Fabrication shops that weld frames, brackets and tanks in small batches can't find enough welders, and they need a six-axis robot arm for MIG/MAG welding that fits beside an existing bench or turntable. We sell to these shops and to the integrators who equip them. They expect a middle-priced machine that arrives with its controls and wire feed. They bring their own welding source, gas and floor anchors (M16).

Work is mostly at bench height. The arm runs one or two shifts in spatter, dust and grinding grit. The shop's own fitter must be able to change a motor or belt with hand tools, and to free the arm by hand after a fault.

It must take 15 kg wire spools to EN ISO 544 (300 mm diameter, bore 50.5 to 53 mm, width 100 to 103 mm) with 1.2 mm wire, and a bought 350 A torch with a 40 mm shank and a 45 mm hose package. Stop functions follow ISO 10218-1.

We build automation machines, with our own machining and sheet-metal shop. At this volume no tool may need thousands of pieces to pay for itself, and two fitters do all the assembly.

| Need | Target or limit |
|---|---|
| Volume | 200 a year |
| Reach, vertical axis to wrist centre | 1,984 mm |
| Payload at the tool flange, torch included | 6 kg |
| Sweep about the vertical axis | at least 300° |
| Speed | main axes 130°/s, wrist axes 200°/s, or more |
| Repeatability | ±0.1 mm |
| Floor area of the stand | within 900 x 900 mm |
| Height when parked | under 2.5 m |
| Mass, without welding source | under 350 kg |
| Supply | 220 V single-phase, 4.5 kW |
| Protection | IP54 |
| Ambient | 0 to 40 °C |

The designer's answer:

The reach fixes the skeleton. I put the shoulder 150 mm out from the vertical axis, make the upper arm 860 mm long, and set the wrist centre 960 mm ahead of the elbow and 165 mm above it: 150 + 860 + √(960² + 165²) = 1,984 mm. Bench work wants the shoulder near 0.9 m, so something about half a metre high has to stand under the arm anyway.

That decides where the controls go. A cabinet of the pedestal's own size beside the arm would bring the width to about 1.4 m, against 0.9 m allowed. Inside a 590 x 550 x 520 mm pedestal they cost no floor. The feet spread to 790 x 750 mm. They must be anchored: 270 kg on a 375 mm half-width resists 270 × 9.81 × 0.375 = 990 N m, and the shoulder can react with 2,400 N m at its peak.

**What the shoulder has to hold**

With the arm stretched level I allow 17 kg for the upper arm at 0.43 m, 22 kg of elbow and 15 kg of wire feeder at 0.86 m, 12 kg of forearm at 1.45 m, 4 kg of wrist at 1.83 m, 6 kg of payload at 2.2 m, and 4 kg of hoses at 0.9 m. That is 81 kg m, or about 790 N m. Tilting the elbow some 30° forward swings the feeder out too, and makes it about 820 N m. A 10 N m motor through a 121:1 cycloidal reducer gives 10 × 121 × 0.8 = 968 N m, which I rate at 960. A balancing spring would allow a smaller motor, but adds two pivots and a part to service, so I leave it out.

The spool can't ride on the elbow. Its 15.7 kg would add 15.7 × 9.81 × 0.86 = 132 N m and leave the shoulder 1% in hand. It goes on the turret, where J2 doesn't lift it. The feeder stays on the elbow, so that the torch cable is short.

The other axes follow in the same way:

- J1 lifts nothing. Its 4.8 N m motor drives through 22:74 gears and a 35.75:1 hollow reducer, and gives 460 N m.
- J3 needs about 215 N m at its worst tilt, and 4 × 81 × 0.8 gives 259.
- J5, with all 6 kg taken at the torch clamp 370 mm away, needs 22 N m plus about 2 for the wrist, against 29.
- J4 sees the same 24 N m, against 39.
- J6 holds 6 × 9.81 × 0.158 = 9.3 N m, against 11.

Motors, brakes, encoders and reducers are all bought. At 200 arms a year I have no business cutting cycloidal discs.

**One arm on one side**

A forked upper arm would need a second casting leg and a second bearing at each end. I hang a single arm on the right-hand faces of the two reducers. The price is twist: about 59 kg hangs 248 mm to one side, which is 144 N m. The waist is a closed box, 130 x 70 mm with 7 mm walls and 4 mm under the shallow flute, so the shear is 144,000 / (2 × 123 × 63 × 4) = 2.3 MPa. Bending by the full 2,400 N m gives about 28 MPa. At the waist strength isn't the question. At the open cable windows the stress, with notch and fatigue, must be worked out before release, and the stiffness measured.

The hub is held by three M10 and twelve M8 screws. The M8s alone, at 27 kN each, grip 12 × 27,000 × 0.15 × 0.063 = 3,060 N m by friction, more than the motor's peak. A diamond pin clocks each hub and a spigot centres it.

Upper arm, elbow housing and forearm are sand-cast in A356-T6, because their weight loads J2. The base is grey iron. The turret is ductile iron, as it carries the J1 stop lug. Sand patterns suit this volume; they ask for 1.2° of draft, cores that can be supported, and machined pads at every seat. Flat covers and cabinet sheets are laser-cut, most round pieces are turned, and the motor hood is formed from ABS over a simple tool.

**Stopping the swing**

J1 turns ±175°. If control is lost, I estimate that the stretched arm and its rotor carry 455 J. A rigid stop would pass that into the reducer, so the stop is a 32 mm steel post that bends. At 14 kN its bending stress at the socket is 14,000 × 154 / (32³/6) = 395 MPa, about where bright C45 yields, and 455 J is then used up in 32 mm. With the motor still pushing at 1,380 N m it takes 455 / (14,000 × 0.217 − 1,380) × 217 = 60 mm; whether the lug holds a post bent that far must be worked out. The lug sees about 170 MPa at its waist. A bent post is unscrewed from below and replaced. J2 to J6 have no mechanical stops and rely on the controller. Whether that is enough on J4 to J6 stays open: the safety assessment must show that an overrun can't tear the leads, or they need stops too. J2 and J3 can throw the whole arm past its range, so both need fixed stops, worked out for the blow, before any arm runs.

**Leads through turning joints**

Seven leads and an earth rise through a 44 mm sleeve in J1. With the sleeve, 1.1 m is free to twist: 175 / 1.1 = 159° per metre, for leads rated at 180. The leads for J3 to J6 and the feeder, with an earth bond, pass the shoulder and elbow in one outside conduit that runs through the upper arm.

At J4 an in-line motor would block the bore and force the wrist leads outside. I put the motor below the forearm's axis and drive a hollow strain-wave unit by belt. The two wrist leads go through the middle, with 0.85 m to twist: 212° per metre, rated 360. A crossed-roller bearing carries the forearm. At J3's peak of 770 N m the load is 2 × 770 / 0.1025 = 15 kN, against a static rating of 26 kN.

The torch hose runs outside the wrist. At J5's far end, -200°, I estimate a bend of R140 on a 45 mm hose, which is tight. Programs shouldn't dwell there, and the hose's maker has yet to confirm that radius; failing that, J5's range must shrink.

The wire is live in both torch and feeder, so they stand on a laminate spacer and an acetal plate, with bushed screws. The spool turns on an acetal hub. Its steel drive pin is pressed in by 0.08 mm; 20 K of warming loosens it by only about 0.016 mm. Acetal also creeps, so the lasting grip must be tested warm, or the pin given a collar. A gap of only 0.8 mm under the spool's lid would let in dust and spray, so a 3 mm foam strip fills the 2 mm over the cover's rim. The knob presses the lid at its centre alone. Each millimetre of bow puts about 4.3 N on the strip with 3 mm acrylic, and 4.3 × 2³ = 34 N with 6 mm, so the lid is 6 mm thick. The strip has only 1 mm of squeeze to lose, so it must close with far less than 34 N; if its maker can't promise that, the rim needs clips.

**Building and servicing it**

The pedestal is welded from 40 mm tube, and the base's seat is milled afterwards. The J1 reducer goes into the turret, both go onto the base, and the base is bolted down from inside the empty pedestal. Then the controller slides in from the rear on one plate, and the harness is clamped at the top of J1. J1's motor, the J2 drive, upper arm, elbow, and the forearm with its wrist follow, then conduit, covers, spool, feeder and torch. Belt motors sit on sliding plates, 5 mm in to fit the belt and 1 mm out to tension it. A hand-held key box frees one brake at a time; the arm must hang in a sling first. The box fails with the cabinet's 24 V, so it still needs a battery. Changing motors and belts with hand tools has yet to be tried, also in the sling, as a motor takes its brake along.

**Against the brief**

- Volume: the processes suit 200 a year; the price is not costed, and whether two fitters can keep up needs a timed build.
- Reach: met, 1,984 mm.
- Payload: met by the torque sums above, with the masses still to be weighed.
- Sweep: met, 350°.
- Speed: met. The slowest main axes do 148°/s and the slowest wrist axis 225°/s.
- Repeatability: to be tested.
- Floor area: met, 790 x 750 mm.
- Parked height: met, about 2.25 m to the feeder's hinges.
- Mass: met on paper. I budget 270 kg; the pieces as drawn add up nearer 300 kg.
- Supply: 220 V is met. The 4.5 kW is to be tested, as the motors' ratings add up to 6 kW but don't peak together.
- IP54: missed at the feeder, whose case is louvred and has 20 vent holes in its front, a 6.5 mm slot in its back, a 1 mm seam and 10 mm gaps at both ends of its floor; to be tested for the spool's cover, cabinet and joints. Before any arm is sold, the feeder needs a closed case, sealed at seam, back and floor; a test must show that the feed motor then stays cool enough at 40 °C.
- Ambient: to be tested, with both cabinet fans running.
- Two shifts: not shown; the lives of reducers, bearings, belts and leads are still to be calculated.
- Spools, wire and torch: met. The hub takes both spool widths, and the clamp takes the 40 mm shank; the hose's bend is open.
- ISO 10218-1: missed until J2 and J3 have their fixed stops; the rest is to be assessed. The stop circuit has two channels, but the door is only key-locked, not interlocked with the isolator. The drives stay charged after switch-off, so every unit behind the door that carries mains, DC link or motor voltage is bought with finger-safe terminals.

The first turret and forearm castings are to be X-rayed, since their heavy pads may hold small shrinkage voids.

The model still has the louvred feeder case, and it lacks the fixed stops on J2 and J3 and the brake release's battery.

design.py (build123d, millimetres) builds the pieces and their assembly, and ends with product, the parts list, where each made piece names the folder of its shop programs. Its other words: bodies: what moves as one, the first standing still; joins: how the copies of a body hold; joints: a tree, each at 0 in the pose drawn; couples: gears, screws, belts and cables; springs: their two ends; cables: drawn only; order: each copy with the way it comes from, and how far; show: about six seconds of the product at work; stands: false if it is held, hung or bolted down; mounted: what a wall, door or bench holds; bends: pressed aside as the other moves; in_place: wound, tied or threaded where it sits; carries: the load of its use; yearly: how many are made in a year; spec: the ratings, loads, sizes and flows of such a product; drives: what moves each axis; tools: tool points with their payload; unit: two parts of one bought reducer or screw; tolerances: datums, sizes and fits that matter, by piece. Part 1 of 6:

FILE: design.py
"""Six-axis MIG welding robot, 1984 mm reach and 6 kg payload, on a pedestal that holds its controller.

The arm's pieces use x forward, y to the left and z up. Turned pieces and bought units lie along their own z.
"""
import functools
import math
from typing import NamedTuple

from build123d import *


# ---------------------------------------------------------------- axes
DECK = 520  # top of the pedestal
SWING = -69
J2_OUT, J2_UP = 150, 370  # shoulder, from the J1 axis on the deck
UPPER_ARM = 860
J4_UP = 165  # forearm axis above the elbow
FOREARM = 960  # elbow to wrist centre
FLANGE_DROP = 164  # wrist centre to tool flange

PITCH = {3: 0.5, 4: 0.7, 5: 0.8, 6: 1, 8: 1.25, 10: 1.5, 12: 1.75, 16: 2}
TAP_DRILL = {3: 2.5, 4: 3.3, 5: 4.2, 6: 5, 8: 6.8, 10: 8.5, 12: 10.2, 16: 14}
CLEAR = {3: 3.4, 4: 4.5, 5: 5.5, 6: 6.6, 8: 9, 10: 11, 12: 13.5}
DRAFT = 1.2  # degrees, on sand castings
LEAD_IN, DEBURR = 0.5, 0.1  # chamfer at the mouth of a seat, and at the edge of a narrow shoulder
TIGHT, SNUG = 0.04, 0.014  # interference of a large bearing's ring, and of a small one's
SLIP, FLOAT = 0.12, 0.02  # play of a large spigot in its seat, and of a bearing's standing ring (H7)
NIP = 0.2  # gap under a clamp, so that its screws load the ring or flange that it holds
WASHERS = {6: (6.4, 12, 1.6), 8: (8.4, 16, 1.6), 10: (10.5, 20, 2)}  # ISO 7089: bore, outside, thickness
WASHER_M4 = (4.3, 9, 0.8)  # the same, on the torch's bushes and over the slots of the motor plates
O_RING_SEATS = {2: (5.2, 1.5), 3: (7, 2.3)}  # by cord: the seat's diameter over the ring's bore, and its depth; squeezed 23 to 25%
GASKET_T, GASKET_SET = 3, 2  # foam as cut, and as squeezed down to the spacers on a cover's screws
UP, DOWN = (Align.CENTER, Align.CENTER, Align.MIN), (Align.CENTER, Align.CENTER, Align.MAX)


# ---------------------------------------------------------------- features
class Holes(NamedTuple):
    """A pattern of like holes that enter a face; the face's normal points out of the metal."""
    face: Plane
    spots: list
    d: float
    depth: float  # of the thread, where it is tapped
    tap: bool = False
    through: bool = False
    sink: tuple = None  # counterbore: diameter, depth
    ream: bool = False
    fine: float = None  # pitch of a fine thread

    @property
    def pitch(self):
        return self.fine or PITCH[self.d]

    @property
    def core(self):
        return round(self.d - 0.2, 1) if self.ream else self.d - self.fine if self.fine else TAP_DRILL[self.d]

    @property
    def drilled(self):
        return self.depth if self.through else self.depth + (2 * self.pitch if self.tap else 1.5 * self.ream)

    def seats(self, lift=0):
        return [self.face.location * Pos(x, y, lift) for x, y in self.spots]


class Seat(NamedTuple):
    """A stepped bore that enters a face: diameter and depth of each step, the widest first."""
    face: Plane
    steps: list
    square: tuple = ()  # steps whose mouth is only deburred, as a ring bears on the shoulder round it

    def mouth(self, step):
        return DEBURR if step in self.square else LEAD_IN


def facing(way, x=0, y=0, z=0):
    """The plane through a point whose normal is +X, -X, +Y, -Y, +Z or -Z."""
    normal = [(1 if way[0] == "+" else -1) * (way[1] == axis) for axis in "XYZ"]
    return Plane((x, y, z), (0, normal[0], 0) if way[1] == "X" else (1, 0, 0), normal)


def polar(r, angle):
    return r * math.cos(math.radians(angle)), r * math.sin(math.radians(angle))


def ring(pcd, count, start=0):
    return [polar(pcd / 2, start + 360 * k / count) for k in range(count)]


def corners(a, b, x=0, y=0):
    return [(x + i * a / 2, y + j * b / 2) for i, j in ((1, 1), (-1, 1), (-1, -1), (1, -1))]


def lean(length, angle=DRAFT):
    return length * math.tan(math.radians(angle))


def outline(points, plane=Plane.XY):
    """A sketch through (x, y) or (x, y, corner radius)."""
    with BuildSketch(plane) as sketch:
        with BuildLine():
            Polyline([p[:2] for p in points], close=True)
        make_face()
        for x, y, r in (p for p in points if len(p) == 3):
            fillet(sketch.vertices().sort_by_distance((x, y, 0))[0], r)
    return sketch.sketch


def spun(points, plane=Plane.XY):
    """The solid that a profile of (radius, height) sweeps about a plane's normal."""
    with BuildPart() as solid:
        revolve(outline(points, Plane(plane.origin, plane.x_dir, -plane.y_dir)), Axis(plane.origin, plane.z_dir))
    return solid.part


def block(x0, x1, y0, y1, z0, z1, mode=Mode.ADD):
    with Locations(((x0 + x1) / 2, (y0 + y1) / 2, (z0 + z1) / 2)):
        Box(abs(x1 - x0), abs(y1 - y0), abs(z1 - z0), mode=mode)


def disc(d, z0, z1, plane=Plane.XY, spots=((0, 0),), mode=Mode.ADD):
    with Locations(*[plane.location * Pos(x, y, min(z0, z1)) for x, y in spots]):
        Cylinder(d / 2, abs(z1 - z0), align=UP, mode=mode)


def drill(*patterns):
    for h in patterns:
        if h.sink:
            disc(h.sink[0], 3, -h.sink[1], h.face, h.spots, Mode.SUBTRACT)
        disc(h.d, 0, -h.depth, h.face, h.spots, Mode.SUBTRACT)
        if h.drilled > h.depth:
            disc(h.core, 0, -h.drilled, h.face, h.spots, Mode.SUBTRACT)


def bore(*seats):
    for seat in seats:
        profile, top = [(0, 0)], 0
        for k, (d, depth) in enumerate(seat.steps):
            profile += [(d / 2 + seat.mouth(k), -top), (d / 2, -top - seat.mouth(k)), (d / 2, -depth)]
            top = depth
        add(spun(profile + [(0, -top)], seat.face), mode=Mode.SUBTRACT)


def groove(bore_d, cord):
    """The step at a seat's mouth that takes an O-ring."""
    return bore_d + O_RING_SEATS[cord][0], O_RING_SEATS[cord][1]


def tapped(*patterns):
    """The threads of hole patterns, as the product lists them."""
    return [{"male": False, "d": h.d, "pitch": h.pitch, "from": list(a.position), "to": list(b.position)}
            for h in patterns if h.tap for a, b in zip(h.seats(), h.seats(-h.depth))]


def drafted(points, half, edge=0):
    """A side profile (x, z) drawn out to both sides of the parting y = 0, with draft and rounded outer edges."""
    with BuildPart() as body:
        extrude(outline(points, Plane.XZ), amount=half, dir=(0, 1, 0), taper=DRAFT)
        if edge:
            fillet(body.faces().sort_by(Axis.Y)[-1].edges(), edge)
        mirror(about=Plane.XZ)
    return body.part


def barrel(r, y0, y1, x=0, z=0):
    """A joint's barrel along y, of radius r at y0, with draft from the parting y = 0."""
    top = r + lean(-y0)
    return spun([(0, y0), (r, y0), (top, 0), (top - lean(y1), y1), (0, y1)], facing("+Y", x, 0, z))


def strip(points, t, r, plane):
    """The section of a bent sheet: points on one face, thickness t to their left (negative: right), inner radius r."""
    line = [Vector(*p) for p in points]
    ways = [(b - a).normalized() for a, b in zip(line, line[1:])]
    near, far = [], []
    for k, p in enumerate(line):
        a, b = ways[max(k - 1, 0)], ways[min(k, len(ways) - 1)]
        q = p + Vector(-(a + b).Y, (a + b).X) * (t / (1 + a.dot(b)))
        radii = [(), ()] if k in (0, len(ways)) else [(r + abs(t),), (r,)][::1 if a.cross(b).Z * t > 0 else -1]
        near.append((p.X, p.Y, *radii[0]))
        far.append((q.X, q.Y, *radii[1]))
    return outline(near + far[::-1], plane)


def turned(profile, *patterns):
    """A turned piece from its half section, with the holes that follow."""
    with BuildPart() as piece:
        revolve(outline(profile, Plane.XZ), Axis.Z)
        drill(*patterns)
    return piece.part


def flat(sketch, t, *patterns):
    """A flat piece from its outline, with its holes."""
    with BuildPart() as piece:
        extrude(sketch, amount=t, dir=(0, 0, 1))
        drill(*patterns)
    return piece.part


def through(t, spots, d, **more):
    return Holes(facing("+Z", z=t), spots, d, t, through=True, **more)


def witness(way, x=0, y=0, z=0):
    """One of two drilled marks that stand in line across a joint at its zero."""
    return Holes(facing(way, x, y, z), [(0, 0)], 3, 1.5)


# ---------------------------------------------------------------- faces of the bought drives
class Servo(NamedTuple):
    """An AC servo motor with the usual flange of its frame size."""
    frame: int
    spigot: int
    pcd: int
    screw: int
    flange: int
    shaft: int
    shaft_l: int
    key: int
    stack: int  # flange face to the brake
    brake: int
    encoder: int
    end: int  # thread in the shaft's end
    flying: bool = False  # it has a flying lead in place of a socket

    @property
    def spots(self):
        return ring(self.pcd, 4, 45)

    @property
    def end_thread(self):
        return Holes(facing("+Z", z=self.shaft_l), [(0, 0)], self.end, 3 * self.end, tap=True)


class Cycloid(NamedTuple):
    """A solid two-stage cycloidal reducer; heights run from the case's seat toward the output."""
    od: int
    pcd: int
    screw: int
    flange: int
    spigot: int
    back: int
    out_d: int
    big: tuple  # output threads: size, radius
    small: tuple  # size, radius, degrees apart
    clock: int
    plug: tuple
    pin: tuple  # dowel in the output: radius, angle
    plate_d: int  # body of its motor flange
    plate_l: int


MOTOR_1 = Servo(130, 110, 145, 8, 12, 22, 54, 6, 128, 42, 22, 6)
MOTOR_2 = MOTOR_1._replace(stack=162)
MOTOR_3 = Servo(80, 70, 90, 6, 9, 19, 35, 6, 124, 36, 22, 6)
MOTOR_4 = Servo(60, 50, 70, 5, 7, 14, 30, 5, 76, 28, 20, 5, flying=True)
MOTOR_5 = MOTOR_4._replace(stack=60, flying=False)
MOTOR_6 = Servo(40, 30, 46, 4, 5, 8, 25, 3, 58, 28, 18, 3)
REDUCER_2 = Cycloid(208, 190, 8, 22, 160, 28, 140, (10, 44), (8, 63, 15), -90, (48, -28), (50, 90), 174, 46)
REDUCER_3 = Cycloid(159, 145, 6, 18, 118, 19, 112, (8, 33), (6, 48, 16), 90, (36, -90), (40, 30), 130, 30)
CASE_SCREWS = 16
SEAM = -128  # side faces of turret and elbow
PLATE_T = 9  # rim of a motor flange, between housing and reducer
HUB_FACE = -185  # output faces of the J2 and J3 reducers
J1_SEAT, J1_CASE_SEAT = 32, 82  # carrier on the base, case under the turret
J1_CARRIER_D, J1_SPIGOT_D, J1_CARRIER_PCD, J1_CASE_PCD = 160, 199, 130, 233
GEAR_MODULE, PINION_TEETH, WHEEL_TEETH = 2, 22, 74
J1_MOTOR_OUT = GEAR_MODULE * (PINION_TEETH + WHEEL_TEETH) / 2
J1_MOTOR_UP = 164
RINGS = {"sleeve": (58, 2), "J1 case": (200, 3), "J1 motor": (110, 2), "J2 case": (160, 3), "J3 case": (118, 2), "port": (12, 2), "gland": (46, 2), "elbow cap": (142, 2), "wrist lid": (64, 2),
         "foot": (330, 3), "service": (80, 2)}  # O-rings: bore, cord
PIN_D, PIN_L = 8, 20  # dowel and diamond pin of the base, and diamond pins of the hubs
DIAMOND_LAND, DIAMOND_FLANK, DIAMOND_PLAY = 0.15, 30, 0.02  # head of a diamond pin: its lands as a share of the diameter, its flats' angle, and its play (f7)
DIAMOND_PRESS = 0.03  # interference of its shank (u6)
PIN_POSITION, HUB_PIN_POSITION = 0.02, 0.09  # zones that the holes of locating pins are held in: of a pair, and of a hub's pin to the arm's two seats
DOWEL_SLIP = 0.02  # a pair of dowels is pressed into one piece, and slips into holes of the other that an oversize reamer cuts
SPOT_FACE = (11, 1.5)  # seat of an M5 head on a casting: diameter, depth


def clusters(reducer):
    """Where the large and the small output screws stand: three groups of one and four."""
    angles = [reducer.clock + 120 * k for k in range(3)]
    return [polar(reducer.big[1], a) for a in angles], [polar(reducer.small[1], a + (k - 1.5) * reducer.small[2]) for a in angles for k in range(4)]


def case_spots(reducer):
    return ring(reducer.pcd, CASE_SCREWS, 180 / CASE_SCREWS)


# ---------------------------------------------------------------- base
DRUM_R, DRUM_H, DRUM_WALL = 180, 128, 6
FOOT_T, EAR_PCD, EAR_R, EAR_STRAIGHT = 16, 400, 22, 4
BASE_WEB, BASE_BOSS_D, BASE_BOSS_H, BASE_POCKET_D = (6, 24), 176, 35, 330
BASE_RIBS, BASE_RIB_T, BASE_RIB_H = 8, 12, 16  # under the web, from the reducer's screws to the foot
BASE_PIN_PCD, BASE_PIN_ANGLE = 364, 45  # a dowel locates the base on the pedestal, and a diamond pin across from it clocks it
DRAIN_R, DRAIN_Z = 68, 15  # J1's grease outlet, under the reducer and out at the rear
SLEEVE_D, SLEEVE_BORE, SLEEVE_COLLAR = 50, 44, (58, 10)
BASE_SEAT = Seat(facing("+Z", z=BASE_BOSS_H), [(d, BASE_BOSS_H - J1_SEAT + depth) for d, depth in ((J1_CARRIER_D, 0), groove(*RINGS["sleeve"]), SLEEVE_COLLAR, (48, J1_SEAT - BASE_WEB[0]))])
BASE_ANCHORS = Holes(facing("-Z", z=-FOOT_T), ring(EAR_PCD, 4, 45), 12, FOOT_T, tap=True, through=True)
BASE_CARRIER = Holes(facing("-Z", z=BASE_WEB[0]), ring(J1_CARRIER_PCD, 8, 22.5), CLEAR[12], J1_SEAT - BASE_WEB[0], through=True)
BASE_PINS = Holes(facing("-Z", z=-FOOT_T), ring(BASE_PIN_PCD, 2, BASE_PIN_ANGLE), PIN_D + DOWEL_SLIP, PIN_L / 2 + 0.5, ream=True)
BASE_FOOT = Seat(facing("-Z", z=-FOOT_T), [groove(*RINGS["foot"])])
BASE_PORT = Seat(facing("+Z", 0, DRAIN_R, J1_SEAT), [groove(*RINGS["port"])])
BASE_PLUG = Holes(facing("+Y", 0, DRUM_R, DRAIN_Z), [(0, 0)], 10, 13, tap=True, fine=1, sink=(15, 2))
BASE_WAYS = [Holes(BASE_PORT.face, [(0, 0)], 8, J1_SEAT - DRAIN_Z), Holes(BASE_PLUG.face.offset(-10), [(0, 0)], 9, DRUM_R - DRAIN_R - 6)]
BASE_MARK = witness("+Y", 0, DRUM_R - lean(DRUM_H - 8), DRUM_H - 8)


def base_body():
    with BuildPart() as body:
        inner = DRUM_R - lean(DRUM_H) - DRUM_WALL + 1
        add(spun([(0, -FOOT_T), (DRUM_R + lean(FOOT_T), -FOOT_T), (DRUM_R - lean(DRUM_H), DRUM_H), (inner, DRUM_H), (inner - 2.5, BASE_WEB[1], 8),
                  (BASE_BOSS_D / 2 + 1, BASE_WEB[1], 6), (BASE_BOSS_D / 2, BASE_BOSS_H), (0, BASE_BOSS_H)]))
        with BuildSketch(Plane.XY.offset(-FOOT_T)):
            with PolarLocations((EAR_PCD - EAR_STRAIGHT) / 2, 4, start_angle=45):
                SlotCenterToCenter(EAR_STRAIGHT, 2 * EAR_R)
        extrude(amount=FOOT_T, taper=DRAFT)
    return body.part


def base_room():
    """The hollow under the web, where the reducer's screws stand, between the ribs."""
    r = BASE_POCKET_D / 2
    with BuildPart() as room:
        add(spun([(0, -FOOT_T), (r, -FOOT_T), (r - 1, BASE_WEB[0], 6), (0, BASE_WEB[0])]))
        with BuildSketch(Plane.XY.offset(BASE_WEB[0])):
            with PolarLocations((BASE_BOSS_D + BASE_POCKET_D) / 4 + 3, BASE_RIBS):
                SlotOverall(r - BASE_BOSS_D / 2 + 14, BASE_RIB_T)
        extrude(amount=-BASE_RIB_H, taper=3, mode=Mode.SUBTRACT)
    return room.part


def make_base():
    with BuildPart() as base:
        add(base_body())
        add(base_room(), mode=Mode.SUBTRACT)
        bore(BASE_SEAT, BASE_FOOT, BASE_PORT)
        drill(BASE_ANCHORS, BASE_CARRIER, BASE_PINS, BASE_PLUG, *BASE_WAYS, BASE_MARK)
    return base.part


# ---------------------------------------------------------------- turret
RIM_R, RIM_Z = 186, (131, 142)
SKIRT_R, SKIRT_TOP, TURRET_WALL = 179, 180, 7
J1_RING_R, GEAR_ROOF, TURRET_FLOOR = 128, 151, 161
SHOULDER_R, SHOULDER_END = 115, 132
NECK_ROWS = [(176, -60, 164, 132, 92), (192, -60, 148, 119, 76), (222, -60, 151, 114, 62), (262, -60, 192, 115, 44), (305, -10, 232, 116, 30), (345, 40, 252, 116, 24)]  # z, back, front, half width, corner
HOOD_SLOPE, HOOD_START, HOOD_L, HOOD_HALF, HOOD_R = 48, 186, 372, 100, 30  # rim of the J1 motor cover
HOOD_PLANE = Plane((-SKIRT_R, 0, HOOD_START), (polar(1, HOOD_SLOPE)[0], 0, polar(1, HOOD_SLOPE)[1]), (-polar(1, HOOD_SLOPE)[1], 0, polar(1, HOOD_SLOPE)[0]))
HOOD_DRAFT = 3
HOOD_LIP, HOOD_SCREWS = (97, 110, 300, 16), (130, 280, 9)  # lips inside the cover: half width, from, to, height; screws: two places and height
SIDE_BOX, SIDE_FACE = (-76, 50, 286), 142  # pads for the gland and the spool bracket: back, front, top
TURRET_GLAND = (-16, 234)
GLAND_BORE, GLAND_PCD = 46, 70
# J1 stop lug: its radial faces meet the flats of the post half a degree past each end of the range; its root is tied into the floor
LUG_REACH, LUG_WAIST, LUG_ANGLE, LUG_ROOT_W, LUG_TIP_H = 228, 198, 2.8, 60, 14
MARK_PAD, MARK_W, MARK_H, MARK_SCREWS = 3.5, 15, 28, 18  # zero marks: pad height, plate size, screw pitch
CAP_PCD_2, CAP_PCD_3 = 208, 154
J1_MOTOR_FACE = facing("+Z", -J1_MOTOR_OUT, 0, J1_MOTOR_UP)
J2_FACE, J2_BACK = facing("-Y", J2_OUT, SEAM, J2_UP), facing("+Y", J2_OUT, SHOULDER_END, J2_UP)
TURRET_GLAND_FACE = facing("-Y", TURRET_GLAND[0], -SIDE_FACE, TURRET_GLAND[1])
SPOOL_PAD = facing("+Y", TURRET_GLAND[0], SIDE_FACE, TURRET_GLAND[1])
J1_BEARING_Z, J1_SEAL_TOP = (131, 141), 158
J1_END_ROOM = 0.5  # over the floating ring of the centre shaft's upper bearing; the reducer locates the shaft
MOTOR_PAD, SEAL_BOSS_D = (MOTOR_1.frame + 2, 22), 104  # side and corner of the pad under the J1 motor's flange
TURRET_SEATS = {
    "reducer": Seat(facing("-Z", z=J1_CASE_SEAT), [groove(*RINGS["J1 case"]), (J1_SPIGOT_D, 22)]),
    "bearing": Seat(facing("-Z", z=J1_BEARING_Z[0]), [(78 + FLOAT, 10 + J1_END_ROOM), (72, J1_SEAL_TOP - J1_BEARING_Z[0]), (62, J1_MOTOR_UP - J1_BEARING_Z[0])]),
    "motor": Seat(J1_MOTOR_FACE, [groove(*RINGS["J1 motor"]), (MOTOR_1.spigot, 6), (52, 57)]),
    "shoulder": Seat(J2_FACE, [(REDUCER_2.plate_d, 26)]),
    "gland": Seat(TURRET_GLAND_FACE, [groove(*RINGS["gland"]), (GLAND_BORE, 14)])}
TURRET_HOLES = {
    "J1 case": Holes(facing("-Z", z=J1_CASE_SEAT), ring(J1_CASE_PCD, 12, 15), 10, 18, tap=True),
    "J1 motor": Holes(J1_MOTOR_FACE, MOTOR_1.spots, MOTOR_1.screw, 15, tap=True),
    "holder": Holes(facing("+Z", z=J1_MOTOR_UP), [polar(43, side * 55) for side in (-1, 1)], 5, 8, tap=True),
    "earth": Holes(facing("+Z", z=J1_MOTOR_UP), [(-4, 43)], 5, 8, tap=True),
    "witness": witness("+Y", 0, RIM_R, RIM_Z[0] + 4),
    "J2 case": Holes(J2_FACE, case_spots(REDUCER_2), REDUCER_2.screw, 17, tap=True),
    "cap": Holes(J2_BACK, ring(CAP_PCD_2, 4), 5, 10, tap=True),
    "gland": Holes(TURRET_GLAND_FACE, ring(GLAND_PCD, 4), 4, 9, tap=True),
    "spool": Holes(SPOOL_PAD, corners(70, 56), 8, 14, tap=True, through=True),
    "mark": Holes(facing("+X", J2_OUT + SHOULDER_R + MARK_PAD, SEAM + MARK_W / 2, J2_UP), [(0, -MARK_SCREWS / 2), (0, MARK_SCREWS / 2)], 3, 6, tap=True)}
PORT_FACES = [facing(way, -45, side * 176, 152) for way, side in (("-Y", -1), ("+Y", 1))]  # grease inlet; vent
TURRET_PLUGS = [Holes(face, [(0, 0)], 10, 17, tap=True, fine=1, sink=(15, 5)) for face in PORT_FACES]
GREASE_WAYS = [Holes(face.offset(-5), [(0, 0)], 9, 88) for face in PORT_FACES]
LIP_FACES = [Plane((0, side * (HOOD_LIP[0] - lean(HOOD_SCREWS[2], HOOD_DRAFT)), HOOD_SCREWS[2]), (1, 0, 0), (0, side, lean(1, HOOD_DRAFT))) for side in (-1, 1)]
TURRET_HOOD = [Holes(Plane(HOOD_PLANE.location * face.location), [(s, 0) for s in HOOD_SCREWS[:2]], 4, 7.5, tap=True, through=True) for face in LIP_FACES]


def neck(wall=0):
    """The turret's waist, which flares into the skirt below and the barrel above."""
    rows = NECK_ROWS if not wall else [(TURRET_FLOOR, *NECK_ROWS[1][1:]), *NECK_ROWS[1:]]
    with BuildPart() as waist:
        sections = []
        for k, (z, back, front, half, r) in enumerate(rows):
            back, front, half, r = back + wall * (1.8 if k > 2 else 1), front - wall * (1.4 if k > 2 else 1), half - wall, r - wall
            side = [(front - lean(half, 2), half, r), (back + lean(half, 2), half, 20 - wall)]
            sections.append(outline([(front, 0), *side, (back, 0), *[(x, -y, c) for x, y, c in side[::-1]]], Plane.XY.offset(z)))
        loft(sections)
    return waist.part


def well_plan(wall=0):
    with BuildSketch(Plane.XY.offset(TURRET_FLOOR)) as plan:
        Circle(SKIRT_R - 0.5 - wall)
        with Locations((-50, 0)):
            Rectangle(300 - 4 * wall, 2 * (HOOD_HALF - 1.3 * wall), mode=Mode.INTERSECT)
        fillet(plan.vertices().sort_by(Axis.X)[:2], HOOD_R - wall)
    return plan.sketch


def motor_well(wall=0):
    """The housing round the J1 motor, up to the sloping rim that its cover sits on."""
    with BuildPart() as well:
        extrude(well_plan(wall), amount=2 * J2_UP)
        with Locations(HOOD_PLANE.location):
            with Locations((HOOD_L - 6 * wall, 0, 2 * wall)):
                Box(800, 400, 400, align=(Align.MAX, Align.CENTER, Align.MAX), mode=Mode.INTERSECT)
    return well.part


def stop_lug():
    root = SKIRT_R - 5
    flank = [(root, LUG_ROOT_W / 2), (LUG_WAIST, lean(LUG_WAIST, LUG_ANGLE), 4), (LUG_REACH + 1, lean(LUG_REACH + 1, LUG_ANGLE))]
    with BuildPart() as lug:
        add(drafted([(root, RIM_Z[0]), (LUG_REACH, RIM_Z[0]), (LUG_REACH, RIM_Z[0] + LUG_TIP_H, 4), (root, TURRET_FLOOR)], LUG_ROOT_W / 2))
        extrude(outline([*[(x, -y, *r) for x, y, *r in flank], *flank[::-1]]), amount=SKIRT_TOP, dir=(0, 0, 1), mode=Mode.INTERSECT)
    return lug.part


@functools.cache
def turret_body():
    back, front, top = SIDE_BOX
    with BuildPart() as body:
        add(spun([(0, J1_CASE_SEAT), (J1_RING_R, J1_CASE_SEAT), (J1_RING_R, RIM_Z[0]), (RIM_R, RIM_Z[0]), (RIM_R, RIM_Z[1] - 1, 2), (SKIRT_R, RIM_Z[1], 2),
                  (SKIRT_R, SKIRT_TOP - 2, 16), (0, SKIRT_TOP + 6)]))
        add(stop_lug())
        add(neck())
        add(motor_well())
        add(drafted([(back - 3, SKIRT_TOP - 15), (front + 3, SKIRT_TOP - 15), (front + 3, top + 3, 12), (back + 22, top + 3, 30), (back - 3, top - 28, 30)], SIDE_FACE, 4))
        add(barrel(SHOULDER_R, SEAM, SHOULDER_END, J2_OUT, J2_UP))
        block(J2_OUT + SHOULDER_R - 4, J2_OUT + SHOULDER_R + MARK_PAD, SEAM, SEAM + MARK_W + 3, J2_UP - MARK_H / 2 - 3, J2_UP + MARK_H / 2 + 3)
    return body.part


@functools.cache
def turret_room():
    """The cored hollows: motor well, waist, barrel and side pads above the floor; gear case and skirt below it."""
    inner = SHOULDER_R - TURRET_WALL + 1
    with BuildPart() as upper:
        add(neck(TURRET_WALL))
        add(motor_well(TURRET_WALL))
        add(spun([(0, SEAM + 23), (inner - 14, SEAM + 23), (inner, SEAM + 32, 8), (inner, SHOULDER_END - 28), (inner - 11, SHOULDER_END - 16), (inner - 11, SHOULDER_END + 1), (0, SHOULDER_END + 1)], facing("+Y", J2_OUT, 0, J2_UP)))
        extrude(outline([(*p, r) for p, r in zip(corners(100, 86, *TURRET_GLAND), (14, 30, 14, 14))], Plane.XZ), amount=SIDE_FACE - 13, both=True)
        disc(2 * SHOULDER_R + 2, 0, -24, J2_FACE, mode=Mode.SUBTRACT)  # wall of the J2 threads
        with BuildSketch(J1_MOTOR_FACE):  # pads of the motor and the harness holder
            RectangleRounded(MOTOR_PAD[0], *MOTOR_PAD)
        extrude(amount=-10, mode=Mode.SUBTRACT)
        disc(SEAL_BOSS_D, TURRET_FLOOR - 1, J1_MOTOR_UP, mode=Mode.SUBTRACT)
    with BuildPart() as lower:
        add(spun([(0, J1_CASE_SEAT - 1), (J1_SPIGOT_D / 2 - 3, J1_CASE_SEAT - 1), (J1_SPIGOT_D / 2 - 3, J1_CASE_SEAT + 20), (J1_SPIGOT_D / 2 + 3, J1_CASE_SEAT + 20),
                  (J1_RING_R - 10, J1_CASE_SEAT + 32, 6), (J1_RING_R - 10, GEAR_ROOF, 6), (48, GEAR_ROOF, 4), (47, J1_BEARING_Z[0]), (0, J1_BEARING_Z[0])]))
        add(spun([(J1_RING_R, RIM_Z[0] - 1), (SKIRT_R - TURRET_WALL, RIM_Z[0] - 1), (SKIRT_R - TURRET_WALL, GEAR_ROOF, 6), (J1_RING_R, GEAR_ROOF, 6)]))
        disc(22, -TURRET_HOLES["J1 motor"].drilled - 6, 0, J1_MOTOR_FACE, MOTOR_1.spots, Mode.SUBTRACT)  # bosses of the motor's screws
        for face in PORT_FACES:
            disc(20, -72, 0, face, mode=Mode.SUBTRACT)  # rib round the grease way
    return upper.part, lower.part


def turret_lips():
    half, start, end, high = HOOD_LIP
    with BuildPart() as lips:
        for side in (-1, 1):
            section = [(half - 7, -5), (half, -5), (half, 0), (half - lean(high, HOOD_DRAFT), high), (half - 7, high)]
            extrude(outline([(side * y, z) for y, z in section], Plane(HOOD_PLANE.location * Plane.YZ.offset(start).location)), amount=end - start, dir=HOOD_PLANE.x_dir)
    return lips.part


def make_turret():
    with BuildPart() as turret:
        add(turret_body())
        for room in turret_room():
            add(room, mode=Mode.SUBTRACT)
        add(turret_lips())
        bore(*TURRET_SEATS.values())
        drill(*TURRET_HOLES.values(), *TURRET_PLUGS, *GREASE_WAYS, *TURRET_HOOD)
    return turret.part


# ---------------------------------------------------------------- upper arm, about the J2 axis
ELBOW_R, ELBOW_END = 86, 124
ARM_FLANK_R = 2640  # radius of the hollow flanks
ARM_FACE, ARM_BOW, ARM_T, ARM_WALL, ARM_EDGE = -240, 43, 70, 7, 7
BOW_R = ((UPPER_ARM / 2) ** 2 + ARM_BOW ** 2) / (2 * ARM_BOW)
BOW_Y = ARM_FACE - ARM_BOW + BOW_R
ARM_SEAM, HUB_FLOOR = SEAM - 1, -201
WINDOWS = [(0, 102, 120, 38), (UPPER_ARM, 74, UPPER_ARM - 100, 34)]  # hub height and radius, tip height and radius
ARM_BOSSES = [(220, 22, 5), (645, 20, 16)]  # height on the arm, diameter, stand-off
BOSS_PITCH, CLAMP_HOLES = 50, (708, 58)
FLUTE = (255, 625, 3, 28)  # from, to, depth, radius of its section
HUBS = [(0, REDUCER_2), (UPPER_ARM, REDUCER_3)]


def arm_face(z):
    return BOW_Y - math.sqrt(BOW_R ** 2 - (z - UPPER_ARM / 2) ** 2)


ARM_SEATS = [Seat(facing("+Y", 0, HUB_FACE + 4, z), [(reducer.out_d, 4)]) for z, reducer in HUBS]
ARM_RECESSES = [Seat(facing("+Y", 0, ARM_SEAM, z), [(reducer.od + 3, 42)]) for z, reducer in HUBS]  # bored where they turn round the reducers' flanges and screws
ARM_PINS = [Holes(facing("+Y", polar(*reducer.pin)[0], HUB_FACE, z + polar(*reducer.pin)[1]), [(0, 0)], PIN_D, PIN_L / 2, ream=True) for z, reducer in HUBS]
ARM_HUB_HOLES = [Holes(facing("-Y", 0, HUB_FLOOR, z), spots, CLEAR[m], HUB_FACE - HUB_FLOOR, through=True, sink=(WASHERS[m][1] + 3, 1))
                 for z, reducer in HUBS for spots, m in zip(clusters(reducer), (reducer.big[0], reducer.small[0]))]
ARM_PLUGS = [Holes(facing("-Y", 0, HUB_FLOOR, z), [polar(*reducer.plug)], 10, HUB_FACE - HUB_FLOOR, tap=True, through=True, fine=1, sink=(15, 1)) for z, reducer in HUBS]
ARM_PORTS = [Seat(facing("+Y", x, HUB_FACE, z + up), [groove(*RINGS["port"])]) for z, reducer in HUBS for x, up in (polar(*reducer.plug), (0, 0))]  # at the grease inlet, and over the input gear's screw
ARM_PADS = [Holes(facing("-Y", 0, round(arm_face(z) - high), z), [(-BOSS_PITCH / 2, 0), (BOSS_PITCH / 2, 0)], 6, high + 2 * ARM_WALL - 2, tap=True, through=True) for z, d, high in ARM_BOSSES]
ARM_PADS.append(Holes(facing("-Y", 0, round(arm_face(CLAMP_HOLES[0])) - 2, CLAMP_HOLES[0]), [(-CLAMP_HOLES[1] / 2, 0), (CLAMP_HOLES[1] / 2, 0)], 8, ARM_WALL + 5, tap=True, through=True))
ARM_TOOLING = [Holes(facing("+Y", 0, round(arm_face(z)) + ARM_T + 2, z), ARM_PADS[0].spots, TAP_DRILL[6], 2 * ARM_WALL, through=True) for z, d, high in ARM_BOSSES]  # hold the casting on the mill
ARM_MARKS = [Holes(facing("+X", r + MARK_PAD, ARM_SEAM - MARK_W / 2, z), TURRET_HOLES["mark"].spots, 3, 6, tap=True) for z, r in ((0, SHOULDER_R), (UPPER_ARM, ELBOW_R))]


def arm_outline(inset=0):
    """Two hubs joined by hollow flanks that are tangent to both."""
    a, b = ARM_FLANK_R + SHOULDER_R, ARM_FLANK_R + ELBOW_R
    z = (a * a - b * b + UPPER_ARM ** 2) / (2 * UPPER_ARM)
    centre = Vector(math.sqrt(a * a - z * z), z)
    low, high = [hub + (centre - hub).normalized() * (r - inset) for hub, r in ((Vector(0, 0), SHOULDER_R), (Vector(0, UPPER_ARM), ELBOW_R))]
    waist = centre - Vector(ARM_FLANK_R + inset, 0)
    with BuildSketch(Plane.XZ) as sketch:
        with BuildLine():
            for side in (1, -1):
                ThreePointArc([(side * p.X, p.Y) for p in (low, waist, high)])
            ThreePointArc(low, (0, inset - SHOULDER_R), (-low.X, low.Y))
            ThreePointArc(high, (0, UPPER_ARM + ELBOW_R - inset), (-high.X, high.Y))
        make_face()
    return sketch.sketch


def arm_slab(outer, inner, roof=0):
    """The bowed layer between two depths under the arm's outer face; its inner side has draft, its outer side roof."""
    half, axis = SHOULDER_R + 20, Axis((0, BOW_Y, UPPER_ARM / 2), (1, 0, 0))
    y0, y1 = ARM_FACE - ARM_BOW + outer, ARM_FACE - ARM_BOW + inner
    face = [(half, y0 + lean(half, roof)), (0, y0), (-half, y0 + lean(half, roof))] if roof else [(half, y0), (-half, y0)]
    with BuildPart() as slab:
        revolve(outline([*face, (-half, y1 - lean(half)), (0, y1), (half, y1 - lean(half))], Plane.XY.offset(UPPER_ARM / 2)).rotate(axis, -17), axis, 34)
    return slab.part


def teardrop(z, r, tip, tip_r, plane):
    """Two circles on a plane's y axis, joined by their tangents."""
    way, slope = math.copysign(1, tip - z), math.degrees(math.asin((r - tip_r) / abs(tip - z)))
    (x0, z0), (x1, z1) = polar(r, slope), polar(tip_r, slope)
    with BuildSketch(plane) as sketch:
        with BuildLine():
            ThreePointArc((x0, z + way * z0), (0, z - way * r), (-x0, z + way * z0))
            ThreePointArc((x1, tip + way * z1), (0, tip + way * tip_r), (-x1, tip + way * z1))
            for side in (1, -1):
                Line((side * x0, z + way * z0), (side * x1, tip + way * z1))
        make_face()
    return sketch.sketch


@functools.cache
def arm_body():
    with BuildPart() as body:
        extrude(arm_outline(), amount=300, dir=(0, -1, 0))
        add(arm_slab(0, ARM_T), mode=Mode.INTERSECT)
        fillet(body.faces().sort_by(SortBy.AREA)[-1].edges(), ARM_EDGE)
        for z, r in ((0, SHOULDER_R), (UPPER_ARM, ELBOW_R)):
            disc(2 * r - 0.4, ARM_SEAM, HUB_FLOOR - 2, facing("+Y", z=z))
            block(r - 4, r + MARK_PAD, ARM_SEAM, ARM_SEAM - MARK_W - 3, z - MARK_H / 2 - 3, z + MARK_H / 2 + 3)
        for (z, d, high), pad in zip(ARM_BOSSES, ARM_PADS):
            with Locations(*pad.seats()):
                Cone(d / 2 + lean(high + 3, 8), d / 2, high + 3, align=DOWN)
        start, end, deep, r = FLUTE
        with BuildLine(Plane.YZ) as path:
            ThreePointArc([(arm_face(z) - r + sunk, z) for z, sunk in ((start, -0.3), ((start + end) / 2, deep), (end, -0.3))])
        with BuildSketch(Plane(path.line @ 0, z_dir=path.line % 0)):
            Circle(r)
        sweep(path=path.line, mode=Mode.SUBTRACT)
    return body.part


@functools.cache
def arm_room():
    """The cored hollows: the cable way with its two windows, and the recesses over the reducers."""
    with BuildPart() as way:
        extrude(arm_outline(ARM_WALL), amount=300, dir=(0, -1, 0))
        add(arm_slab(ARM_WALL, ARM_T - ARM_WALL), mode=Mode.INTERSECT)
        block(-150, 150, -300, -100, WINDOWS[0][2] - 2, WINDOWS[1][2] + 8, Mode.INTERSECT)
        for window in WINDOWS:
            extrude(teardrop(*window, Plane.XZ.offset(-HUB_FLOOR)), amount=70, dir=(0, -1, 0))
    return [way.part] + [spun([(0, ARM_SEAM + 1), (reducer.od / 2 - 1, ARM_SEAM + 1), (reducer.od / 2 - 1.5, HUB_FACE + 4, 6), (0, HUB_FACE + 4)], facing("+Y", z=z)) for z, reducer in HUBS]


def make_upper_arm():
    with BuildPart() as arm:
        add(arm_body())
        for room in arm_room():
            add(room, mode=Mode.SUBTRACT)
        bore(*ARM_RECESSES, *ARM_SEATS, *ARM_PORTS)
        drill(*ARM_HUB_HOLES, *ARM_PINS, *ARM_PLUGS, *ARM_PADS, *ARM_TOOLING, *ARM_MARKS)
    return arm.part


# ---------------------------------------------------------------- elbow housing, about the J3 axis
BOX_BACK, BOX_FRONT, BOX_HALF, BOX_Z, ELBOW_WALL = -122, 97, 64, (100, 240), 8
ELBOW_NECK_HALF, ELBOW_NECK_LOW, ELBOW_BLEND = 55, 26, 12
ROOT_D, ROOT_PCD, NOSE_FRONT, J4_SEAT = 138, 126, 101, 66
ROLL_BEARING, ROLL_BEARING_X, J4_BEARING = (90, 115, 13), 90, (25, 42, 9)  # crossed rollers that carry the forearm, and their rear face; the J4 shaft's ball bearing
ROLL_SHOULDER_D = 110.3  # behind the rollers' outer ring; the J4 reducer's flange just passes it, led by its spigot
SERVICE_AT, SERVICE_D, SERVICE_PCD, SERVICE_T = (-12, 70, 162), 108, 96, 3  # hand hole in the left wall, to the J4 motor's plug and the bulkhead's sockets
BULKHEAD, J4_BELT_C = (-62, -52), 90
ELBOW_GLAND, GLAND_BOSS = (-38, 84), (98, 112)  # place and face; boss diameter at its face and root
FEEDER_PADS, PAD_HALF, PAD_TOP, FEEDER_LEAD = (-70, 50), 35, 252, (-20, -30)
SLOT_SPOTS = corners(78, 22, 0, 10)  # screws of a sliding motor plate, whose y points to the driven pulley
SLIDE_SLACK, SLIDE_PULL = 5, 1  # its travel: in, to pass the belt over the flanges, and out, to tension it
SLIDE_OUTLINE = [(44, 32, 6), (-44, 32, 6), (-44, -10, 4), (-26, -31, 6), (26, -31, 6), (44, -10, 4)]
J3_FACE, J3_BACK = facing("-Y", y=SEAM), facing("+Y", y=ELBOW_END)
J4_FACE, ELBOW_REAR = facing("+X", J4_SEAT, 0, J4_UP), facing("-X", BOX_BACK, 0, J4_UP)
BULKHEAD_FACE, J4_MOTOR_FACE = facing("-X", BULKHEAD[0], 0, J4_UP), facing("-X", BULKHEAD[0], 0, J4_UP - J4_BELT_C)
ELBOW_GLAND_FACE = facing("-Y", ELBOW_GLAND[0], -ELBOW_GLAND[1], J4_UP)
SERVICE_FACE = facing("+Y", *SERVICE_AT)
ELBOW_SEATS = {
    "elbow": Seat(J3_FACE, [(REDUCER_3.plate_d, 24)]),
    "reducer": Seat(facing("+X", NOSE_FRONT, 0, J4_UP), [(ROLL_BEARING[1] + FLOAT, NOSE_FRONT - ROLL_BEARING_X), (ROLL_SHOULDER_D, NOSE_FRONT - J4_SEAT), (90, NOSE_FRONT - J4_SEAT + 16)], square=(1,)),
    "bearing": Seat(facing("+X", BULKHEAD[1], 0, J4_UP), [(J4_BEARING[1] + FLOAT, BULKHEAD[1] - BULKHEAD[0])]),
    "service": Seat(SERVICE_FACE, [groove(*RINGS["service"]), (RINGS["service"][0], 16)]),
    "gland": Seat(ELBOW_GLAND_FACE, [groove(*RINGS["gland"]), (GLAND_BORE, 14)])}
ELBOW_HOLES = {
    "J3 case": Holes(J3_FACE, case_spots(REDUCER_3), REDUCER_3.screw, 15, tap=True),
    "cap": Holes(J3_BACK, ring(CAP_PCD_3, 4), 4, 10, tap=True),
    "J4 case": Holes(J4_FACE, ring(102, 12), 4, 11, tap=True),
    "ring": Holes(ELBOW_SEATS["reducer"].face, ring(ROOT_PCD, 12, 15), 4, 13, tap=True),
    "service": Holes(SERVICE_FACE, ring(SERVICE_PCD, 4, 45), 4, 9, tap=True),
    "earth": Holes(BULKHEAD_FACE, [(40, 12)], 5, BULKHEAD[1] - BULKHEAD[0], tap=True, through=True),
    "earth way": Holes(BULKHEAD_FACE, [(40, -32)], 12, BULKHEAD[1] - BULKHEAD[0], through=True),
    "guard": Holes(BULKHEAD_FACE, [(0, 40), (-29, -2), (29, -2)], 4, BULKHEAD[1] - BULKHEAD[0], tap=True, through=True),
    "witness": witness("+Y", NOSE_FRONT - 4, ROOT_D / 2, J4_UP),
    "motor plate": Holes(J4_MOTOR_FACE, SLOT_SPOTS, 4, BULKHEAD[1] - BULKHEAD[0], tap=True, through=True),
    "lead way": Holes(BULKHEAD_FACE, [(36, 42), (-36, 42)], 16, BULKHEAD[1] - BULKHEAD[0], tap=True, through=True, fine=1.5),
    "rear": Holes(ELBOW_REAR, [(side * y, z) for side in (1, -1) for y, z in ((BOX_HALF - 6.5, 55), (BOX_HALF - 6.5, -42), (ELBOW_NECK_HALF - 6.5, -118))], 4, 9, tap=True),
    "gland": Holes(ELBOW_GLAND_FACE, ring(GLAND_PCD, 4), 4, 9, tap=True),
    "feeder": Holes(facing("+Z", sum(FEEDER_PADS) / 2, 0, PAD_TOP), corners(FEEDER_PADS[1] - FEEDER_PADS[0], 2 * PAD_HALF - 18), 6, 13, tap=True),
    "feeder lead": Holes(facing("+Z", z=BOX_Z[1] + 2), [FEEDER_LEAD], 12, 14, tap=True, through=True, fine=1.5, sink=(20, 2.5)),
    "mark": Holes(facing("+X", ELBOW_R + MARK_PAD, SEAM + MARK_W / 2), TURRET_HOLES["mark"].spots, 3, 6, tap=True)}

def neck_blend():
    """The fillets from the neck's sides into the barrel, which run out at its front and back."""
    y, r, b = ELBOW_NECK_HALF, ELBOW_R + lean(-SEAM - ELBOW_NECK_HALF), ELBOW_BLEND
    side = [(r - 3, y + b + 3), (r - 0.8, y + b + 3), (r + 0.2, y + 0.2, b), (r + b + 3, y - 0.8)]
    with BuildPart() as blend:
        add(spun([*side, *[(p[0], -p[1], *p[2:]) for p in side[::-1]]], facing("+Y")))
        add(drafted([(BOX_BACK, ELBOW_NECK_LOW + 6), (ELBOW_R - 5, ELBOW_NECK_LOW - 12), (ELBOW_R - 5, BOX_Z[0] + 20), (BOX_BACK, BOX_Z[0] + 20)], y + b + 4, b), mode=Mode.INTERSECT)
    return blend.part


@functools.cache
def elbow_body():
    with BuildPart() as body:
        add(drafted([(BOX_BACK - 30, BOX_Z[0]), (BOX_FRONT, BOX_Z[0], 24), (BOX_FRONT, BOX_Z[1] + 1, 24), (BOX_BACK - 30, BOX_Z[1] + 1)], BOX_HALF, 13))
        add(drafted([(BOX_BACK - 30, ELBOW_NECK_LOW), (-60, ELBOW_NECK_LOW), (ELBOW_R + 1, -8), (ELBOW_R + 1, BOX_Z[0] + 20), (BOX_BACK - 30, BOX_Z[0] + 20)], ELBOW_NECK_HALF, 9))
        for x in FEEDER_PADS:
            add(drafted([(x - 16, BOX_Z[1] - 4), (x + 16, BOX_Z[1] - 4), (x + 14, PAD_TOP + 4), (x - 14, PAD_TOP + 4)], PAD_HALF))
        block(BOX_BACK, 200, -200, 200, -200, PAD_TOP, Mode.INTERSECT)
        add(barrel(ELBOW_R, SEAM, ELBOW_END))
        add(neck_blend())
        add(spun([(0, 40), (ROOT_D / 2 - 12, 40), (ROOT_D / 2, BOX_FRONT - 12, 30), (ROOT_D / 2, NOSE_FRONT), (0, NOSE_FRONT)], facing("+X", z=J4_UP)))
        add(spun([(0, 0), (GLAND_BOSS[0] / 2, 0, 3), (GLAND_BOSS[0] / 2 + 1, -14, 8), (GLAND_BOSS[1] / 2, -21), (0, -21)], ELBOW_GLAND_FACE))
        add(spun([(0, 0), (SERVICE_D / 2, 0), (SERVICE_D / 2 + 1, -15), (0, -15)], SERVICE_FACE))
        block(ELBOW_R - 4, ELBOW_R + MARK_PAD, SEAM, SEAM + MARK_W + 3, -MARK_H / 2 - 3, MARK_H / 2 + 3)
    return body.part


@functools.cache
def elbow_room():
    """The cored hollow: box, neck and barrel, with the bulkhead that carries the J4 motor and bearing. The barrel's wall keeps its thickness up to the risers on the cap's rim."""
    wide, narrow, inner = BOX_HALF - ELBOW_WALL - 1, ELBOW_NECK_HALF - ELBOW_WALL - 1, ELBOW_R - ELBOW_WALL + 2
    half = [(narrow, ELBOW_NECK_LOW + ELBOW_WALL + 1, 7), (narrow, BOX_Z[0] + ELBOW_WALL + 2), (wide, BOX_Z[0] + ELBOW_WALL + 10), (wide, BOX_Z[1] - ELBOW_WALL, 8)]
    with BuildPart() as room:
        extrude(outline([*half, *[(-p[0], *p[1:]) for p in half[::-1]]], Plane.YZ.offset(BOX_BACK - 1)), amount=BOX_FRONT - 20 - BOX_BACK + 1, dir=(1, 0, 0))
        block(J4_SEAT - 15, BOX_FRONT, -BOX_HALF, BOX_HALF, BOX_Z[0] + 4, BOX_Z[1], Mode.SUBTRACT)  # wall of the J4 reducer's threads
        block(*BULKHEAD, -BOX_HALF, BOX_HALF, 0, BOX_Z[1], Mode.SUBTRACT)
        disc(16, 2, -16, ELBOW_REAR, ELBOW_HOLES["rear"].spots, Mode.SUBTRACT)  # bosses of the rear plate's screws
        with BuildSketch(J4_MOTOR_FACE.offset(1)):
            with Locations((0, (SLIDE_SLACK - SLIDE_PULL) / 2)):
                RectangleRounded(MOTOR_4.frame + 6, MOTOR_4.frame + 6 + SLIDE_SLACK + SLIDE_PULL, 5)
        extrude(amount=-14)
        add(spun([(0, SEAM + 22), (inner, SEAM + 22, 6), (inner, 0), (inner - lean(ELBOW_END - 26), ELBOW_END - 26), (inner - 10, ELBOW_END - 15), (inner - 10, ELBOW_END + 1), (0, ELBOW_END + 1)], facing("+Y")))
        add(spun([(0, -13), (20, -13), (20, -ELBOW_GLAND[1] + wide - 2), (0, -ELBOW_GLAND[1] + wide - 2)], ELBOW_GLAND_FACE))
        disc(RINGS["service"][0] - 6, -6, wide - SERVICE_AT[1] - 2, SERVICE_FACE)
    return room.part


def make_elbow():
    with BuildPart() as elbow:
        add(elbow_body())
        add(elbow_room(), mode=Mode.SUBTRACT)
        bore(*ELBOW_SEATS.values())
        drill(*ELBOW_HOLES.values())
    return elbow.part


# ---------------------------------------------------------------- forearm, about the middle of its root face
ROOT_X, ROOT_T = 123, 12
ROOT_EDGE, ROOT_FILLET = 1, 2  # radii on the back of the root's flange, which is turned as the seat of its screws
WRIST_X = FOREARM - ROOT_X
TUBE_D, TUBE_WALL = 112, 6.5
CHEEK_R, CHEEK_L, CHEEK_RIM = 57, 112, 9  # end radius, distance between the end centres, wall
FORK_HALF, FORK_GAP, FORK_THROAT = 104, 46, 86
RIB = [(330, 46, 20), (670 + 30, 82, 27)]  # side ribs: x, half width, half height
J5_SEAT, J5_BEARING_Y, J5_BELT_C = -69, (52, 62), 124.5
COVER_SPOTS = [(CHEEK_R - 3.5, 0), (-CHEEK_L - CHEEK_R + 3.5, 0), *corners(62, 2 * CHEEK_R - 12, -CHEEK_L / 2)]
CHEEK_BOSS = (78, 20, 4)  # on the nose of the far cheek: place, diameter, height
CLAMP_PAD_X, CLAMP_PAD_D, CLAMP_PAD_Z = 570, 22, (-58, -47)  # boss in the underside, for the clamp of the wrist leads
WAVE_BODY_D, WAVE_OD, WAVE_PCD = 63, 79, 71  # size 17 strain wave unit
J5_FACE, J5_MOTOR_FACE = facing("-Y", WRIST_X, J5_SEAT), Plane((WRIST_X - J5_BELT_C, J5_SEAT, 0), (0, 0, -1), (0, -1, 0))
# Pocket of the J5 motor's plate and window of its flange, milled with the reducer's seat to clear their whole travel
SLIDE_R, SLIDE_STOCK, J5_WINDOW_DEEP = 5, 1.5, 13
J5_POCKET = [(x + math.copysign(3.5 if y < -MOTOR_5.frame / 2 else 1, x), y + (SLIDE_SLACK + 1 if y > 0 else -SLIDE_PULL - 0.5)) for x, y, r in SLIDE_OUTLINE]
J5_WINDOW = corners(MOTOR_5.frame + 3, MOTOR_5.frame + 2 + SLIDE_SLACK + SLIDE_PULL, 0, (SLIDE_SLACK - SLIDE_PULL) / 2)
THROAT_WALL, THROAT_BULGE = 7, (6, 22, 38)  # the wall behind the wrist bows out round the motor: by how much, and its half heights
FOREARM_SEATS = {
    "reducer": Seat(J5_FACE, [(WAVE_BODY_D, -J5_SEAT - FORK_GAP)]),
    "bearing": Seat(facing("+Y", WRIST_X, J5_BEARING_Y[1]), [(78 - TIGHT, 10), (70, J5_BEARING_Y[1] - FORK_GAP)])}
FOREARM_HOLES = {
    "root": Holes(facing("-X"), ring(ROOT_PCD, 12), CLEAR[5], ROOT_T, through=True),
    "dowels": Holes(facing("-X"), ring(ROOT_PCD - 2, 2, 15), 5 + DOWEL_SLIP, ROOT_T, through=True, ream=True),
    "lead clamp": Holes(facing("-Z", CLAMP_PAD_X, 0, CLAMP_PAD_Z[0]), [(0, 0)], CLEAR[5], CLAMP_PAD_Z[1] - CLAMP_PAD_Z[0], through=True, sink=SPOT_FACE),
    "J4 witness": witness("+Y", ROOT_T / 2, ROOT_D / 2),
    "J5 witness": witness("-Z", WRIST_X, FORK_GAP + 4, -CHEEK_R),
    "J5 case": Holes(J5_FACE, ring(WAVE_PCD, 8, 22.5), 4, 12, tap=True),
    "motor plate": Holes(J5_MOTOR_FACE, SLOT_SPOTS, 4, 10, tap=True, through=True),
    "near cover": Holes(facing("-Y", WRIST_X, -FORK_HALF), COVER_SPOTS, 3, 8, tap=True),
    "far cover": Holes(facing("+Y", WRIST_X, FORK_HALF), COVER_SPOTS, 3, 8, tap=True)}


def cheek(inset, y):
    with BuildSketch(Plane.XZ.offset(-y)) as sketch:
        with Locations((WRIST_X - CHEEK_L / 2, 0)):
            SlotCenterToCenter(CHEEK_L, 2 * (CHEEK_R - inset))
    return sketch.sketch


def side_ribs(wall=0):
    with BuildPart() as ribs:
        loft([outline([(half - wall + 1, 0), *[(y, z, high - 8 - wall / 2) for y, z in corners(2 * (half - wall), 2 * (high - wall))[:2]], (wall - half - 1, 0),
                       *[(y, z, high - 8 - wall / 2) for y, z in corners(2 * (half - wall), 2 * (high - wall))[2:]]], Plane.YZ.offset(x)) for x, half, high in RIB], ruled=True)
    return ribs.part


def throat_bulge(x, half):
    out, crown, foot = THROAT_BULGE
    with BuildPart() as bulge:
        extrude(outline([(x - 1, -foot), (x, -foot), (x + out, -crown), (x + out, crown), (x, foot), (x - 1, foot)], Plane.XZ), amount=half, both=True)
    return bulge.part


def slide_room(points, less=0):
    """A milled outline on the J5 motor's pad, or the cored one that leaves it its stock."""
    with BuildSketch(J5_MOTOR_FACE) as sketch:
        add(outline([(*p, SLIDE_R) for p in points]))
        if less:
            offset(amount=-less)
    return sketch.sketch


@functools.cache
def forearm_body():
    with BuildPart() as body:
        extrude(cheek(0, -FORK_HALF), amount=2 * FORK_HALF, dir=(0, 1, 0))
        extrude(outline([(*p, 10) for p in corners(400, 2 * FORK_GAP, WRIST_X - FORK_THROAT + 200)]), amount=CHEEK_R + 1, both=True, mode=Mode.SUBTRACT)
        add(spun([(0, 0), (ROOT_D / 2, 0), (ROOT_D / 2, ROOT_T, ROOT_EDGE), (TUBE_D / 2, ROOT_T, ROOT_FILLET), (TUBE_D / 2, WRIST_X - CHEEK_L), (0, WRIST_X - CHEEK_L)], facing("+X")))
        add(side_ribs())
        add(throat_bulge(WRIST_X - FORK_THROAT, FORK_GAP + 1))
        with BuildSketch(Plane.XY.offset(CHEEK_R - 6)):  # pad over the J5 motor
            with Locations((WRIST_X - CHEEK_L - 4, 0)):
                RectangleRounded(40, 76, 6)
        extrude(amount=10, taper=5)
        with Locations(FOREARM_HOLES["lead clamp"].face):
            Cone(CLAMP_PAD_D / 2 + 1, CLAMP_PAD_D / 2, 6, align=DOWN)
        y, d, high = CHEEK_BOSS
        add(spun([(0, -3), (d / 2 + 1, -3), (d / 2, high, 1.5), (0, high)], facing("+X", WRIST_X + CHEEK_R, y)))
    return body.part


@functools.cache
def forearm_room():
    """The cored hollow: the tube, the motor's chamber and the pockets of both cheeks."""
    with BuildPart() as room:
        disc(TUBE_D - 2 * TUBE_WALL, -1, WRIST_X - CHEEK_L - 10, facing("+X"))
        add(side_ribs(TUBE_WALL))
        extrude(cheek(CHEEK_RIM, J5_SEAT + 10), amount=FORK_HALF - J5_SEAT - 9, dir=(0, 1, 0))
        block(WRIST_X - FORK_THROAT - THROAT_WALL, WRIST_X + 100, J5_SEAT, J5_BEARING_Y[1], -CHEEK_R, CHEEK_R, Mode.SUBTRACT)
        add(throat_bulge(WRIST_X - FORK_THROAT - THROAT_WALL, -J5_SEAT - J5_WINDOW_DEEP + 1))
        disc(CLAMP_PAD_D, *CLAMP_PAD_Z, spots=[(CLAMP_PAD_X, 0)], mode=Mode.SUBTRACT)
        extrude(cheek(CHEEK_RIM, J5_SEAT), amount=FORK_HALF + J5_SEAT + 1, dir=(0, -1, 0))
        for cover in ("near cover", "far cover"):
            disc(14, 2, -14, FOREARM_HOLES[cover].face, COVER_SPOTS, Mode.SUBTRACT)  # bosses of the cover's screws
        extrude(slide_room(J5_POCKET, SLIDE_STOCK), amount=FORK_HALF + J5_SEAT + 1)
        extrude(slide_room(J5_WINDOW, SLIDE_STOCK), amount=-J5_WINDOW_DEEP)
    return room.part


def make_forearm():
    with BuildPart() as forearm:
        add(forearm_body())
        add(forearm_room(), mode=Mode.SUBTRACT)
        extrude(slide_room(J5_POCKET), amount=FORK_HALF + J5_SEAT + 1, mode=Mode.SUBTRACT)
        extrude(slide_room(J5_WINDOW), amount=-J5_WINDOW_DEEP, mode=Mode.SUBTRACT)
        bore(*FOREARM_SEATS.values())
        drill(*FOREARM_HOLES.values())
    return forearm.part


# ---------------------------------------------------------------- covers and caps
HOOD_T, HOOD_ARC = 2.9, [(103, 90), (209, 97), (335, 52)]  # wall; crown along the slope
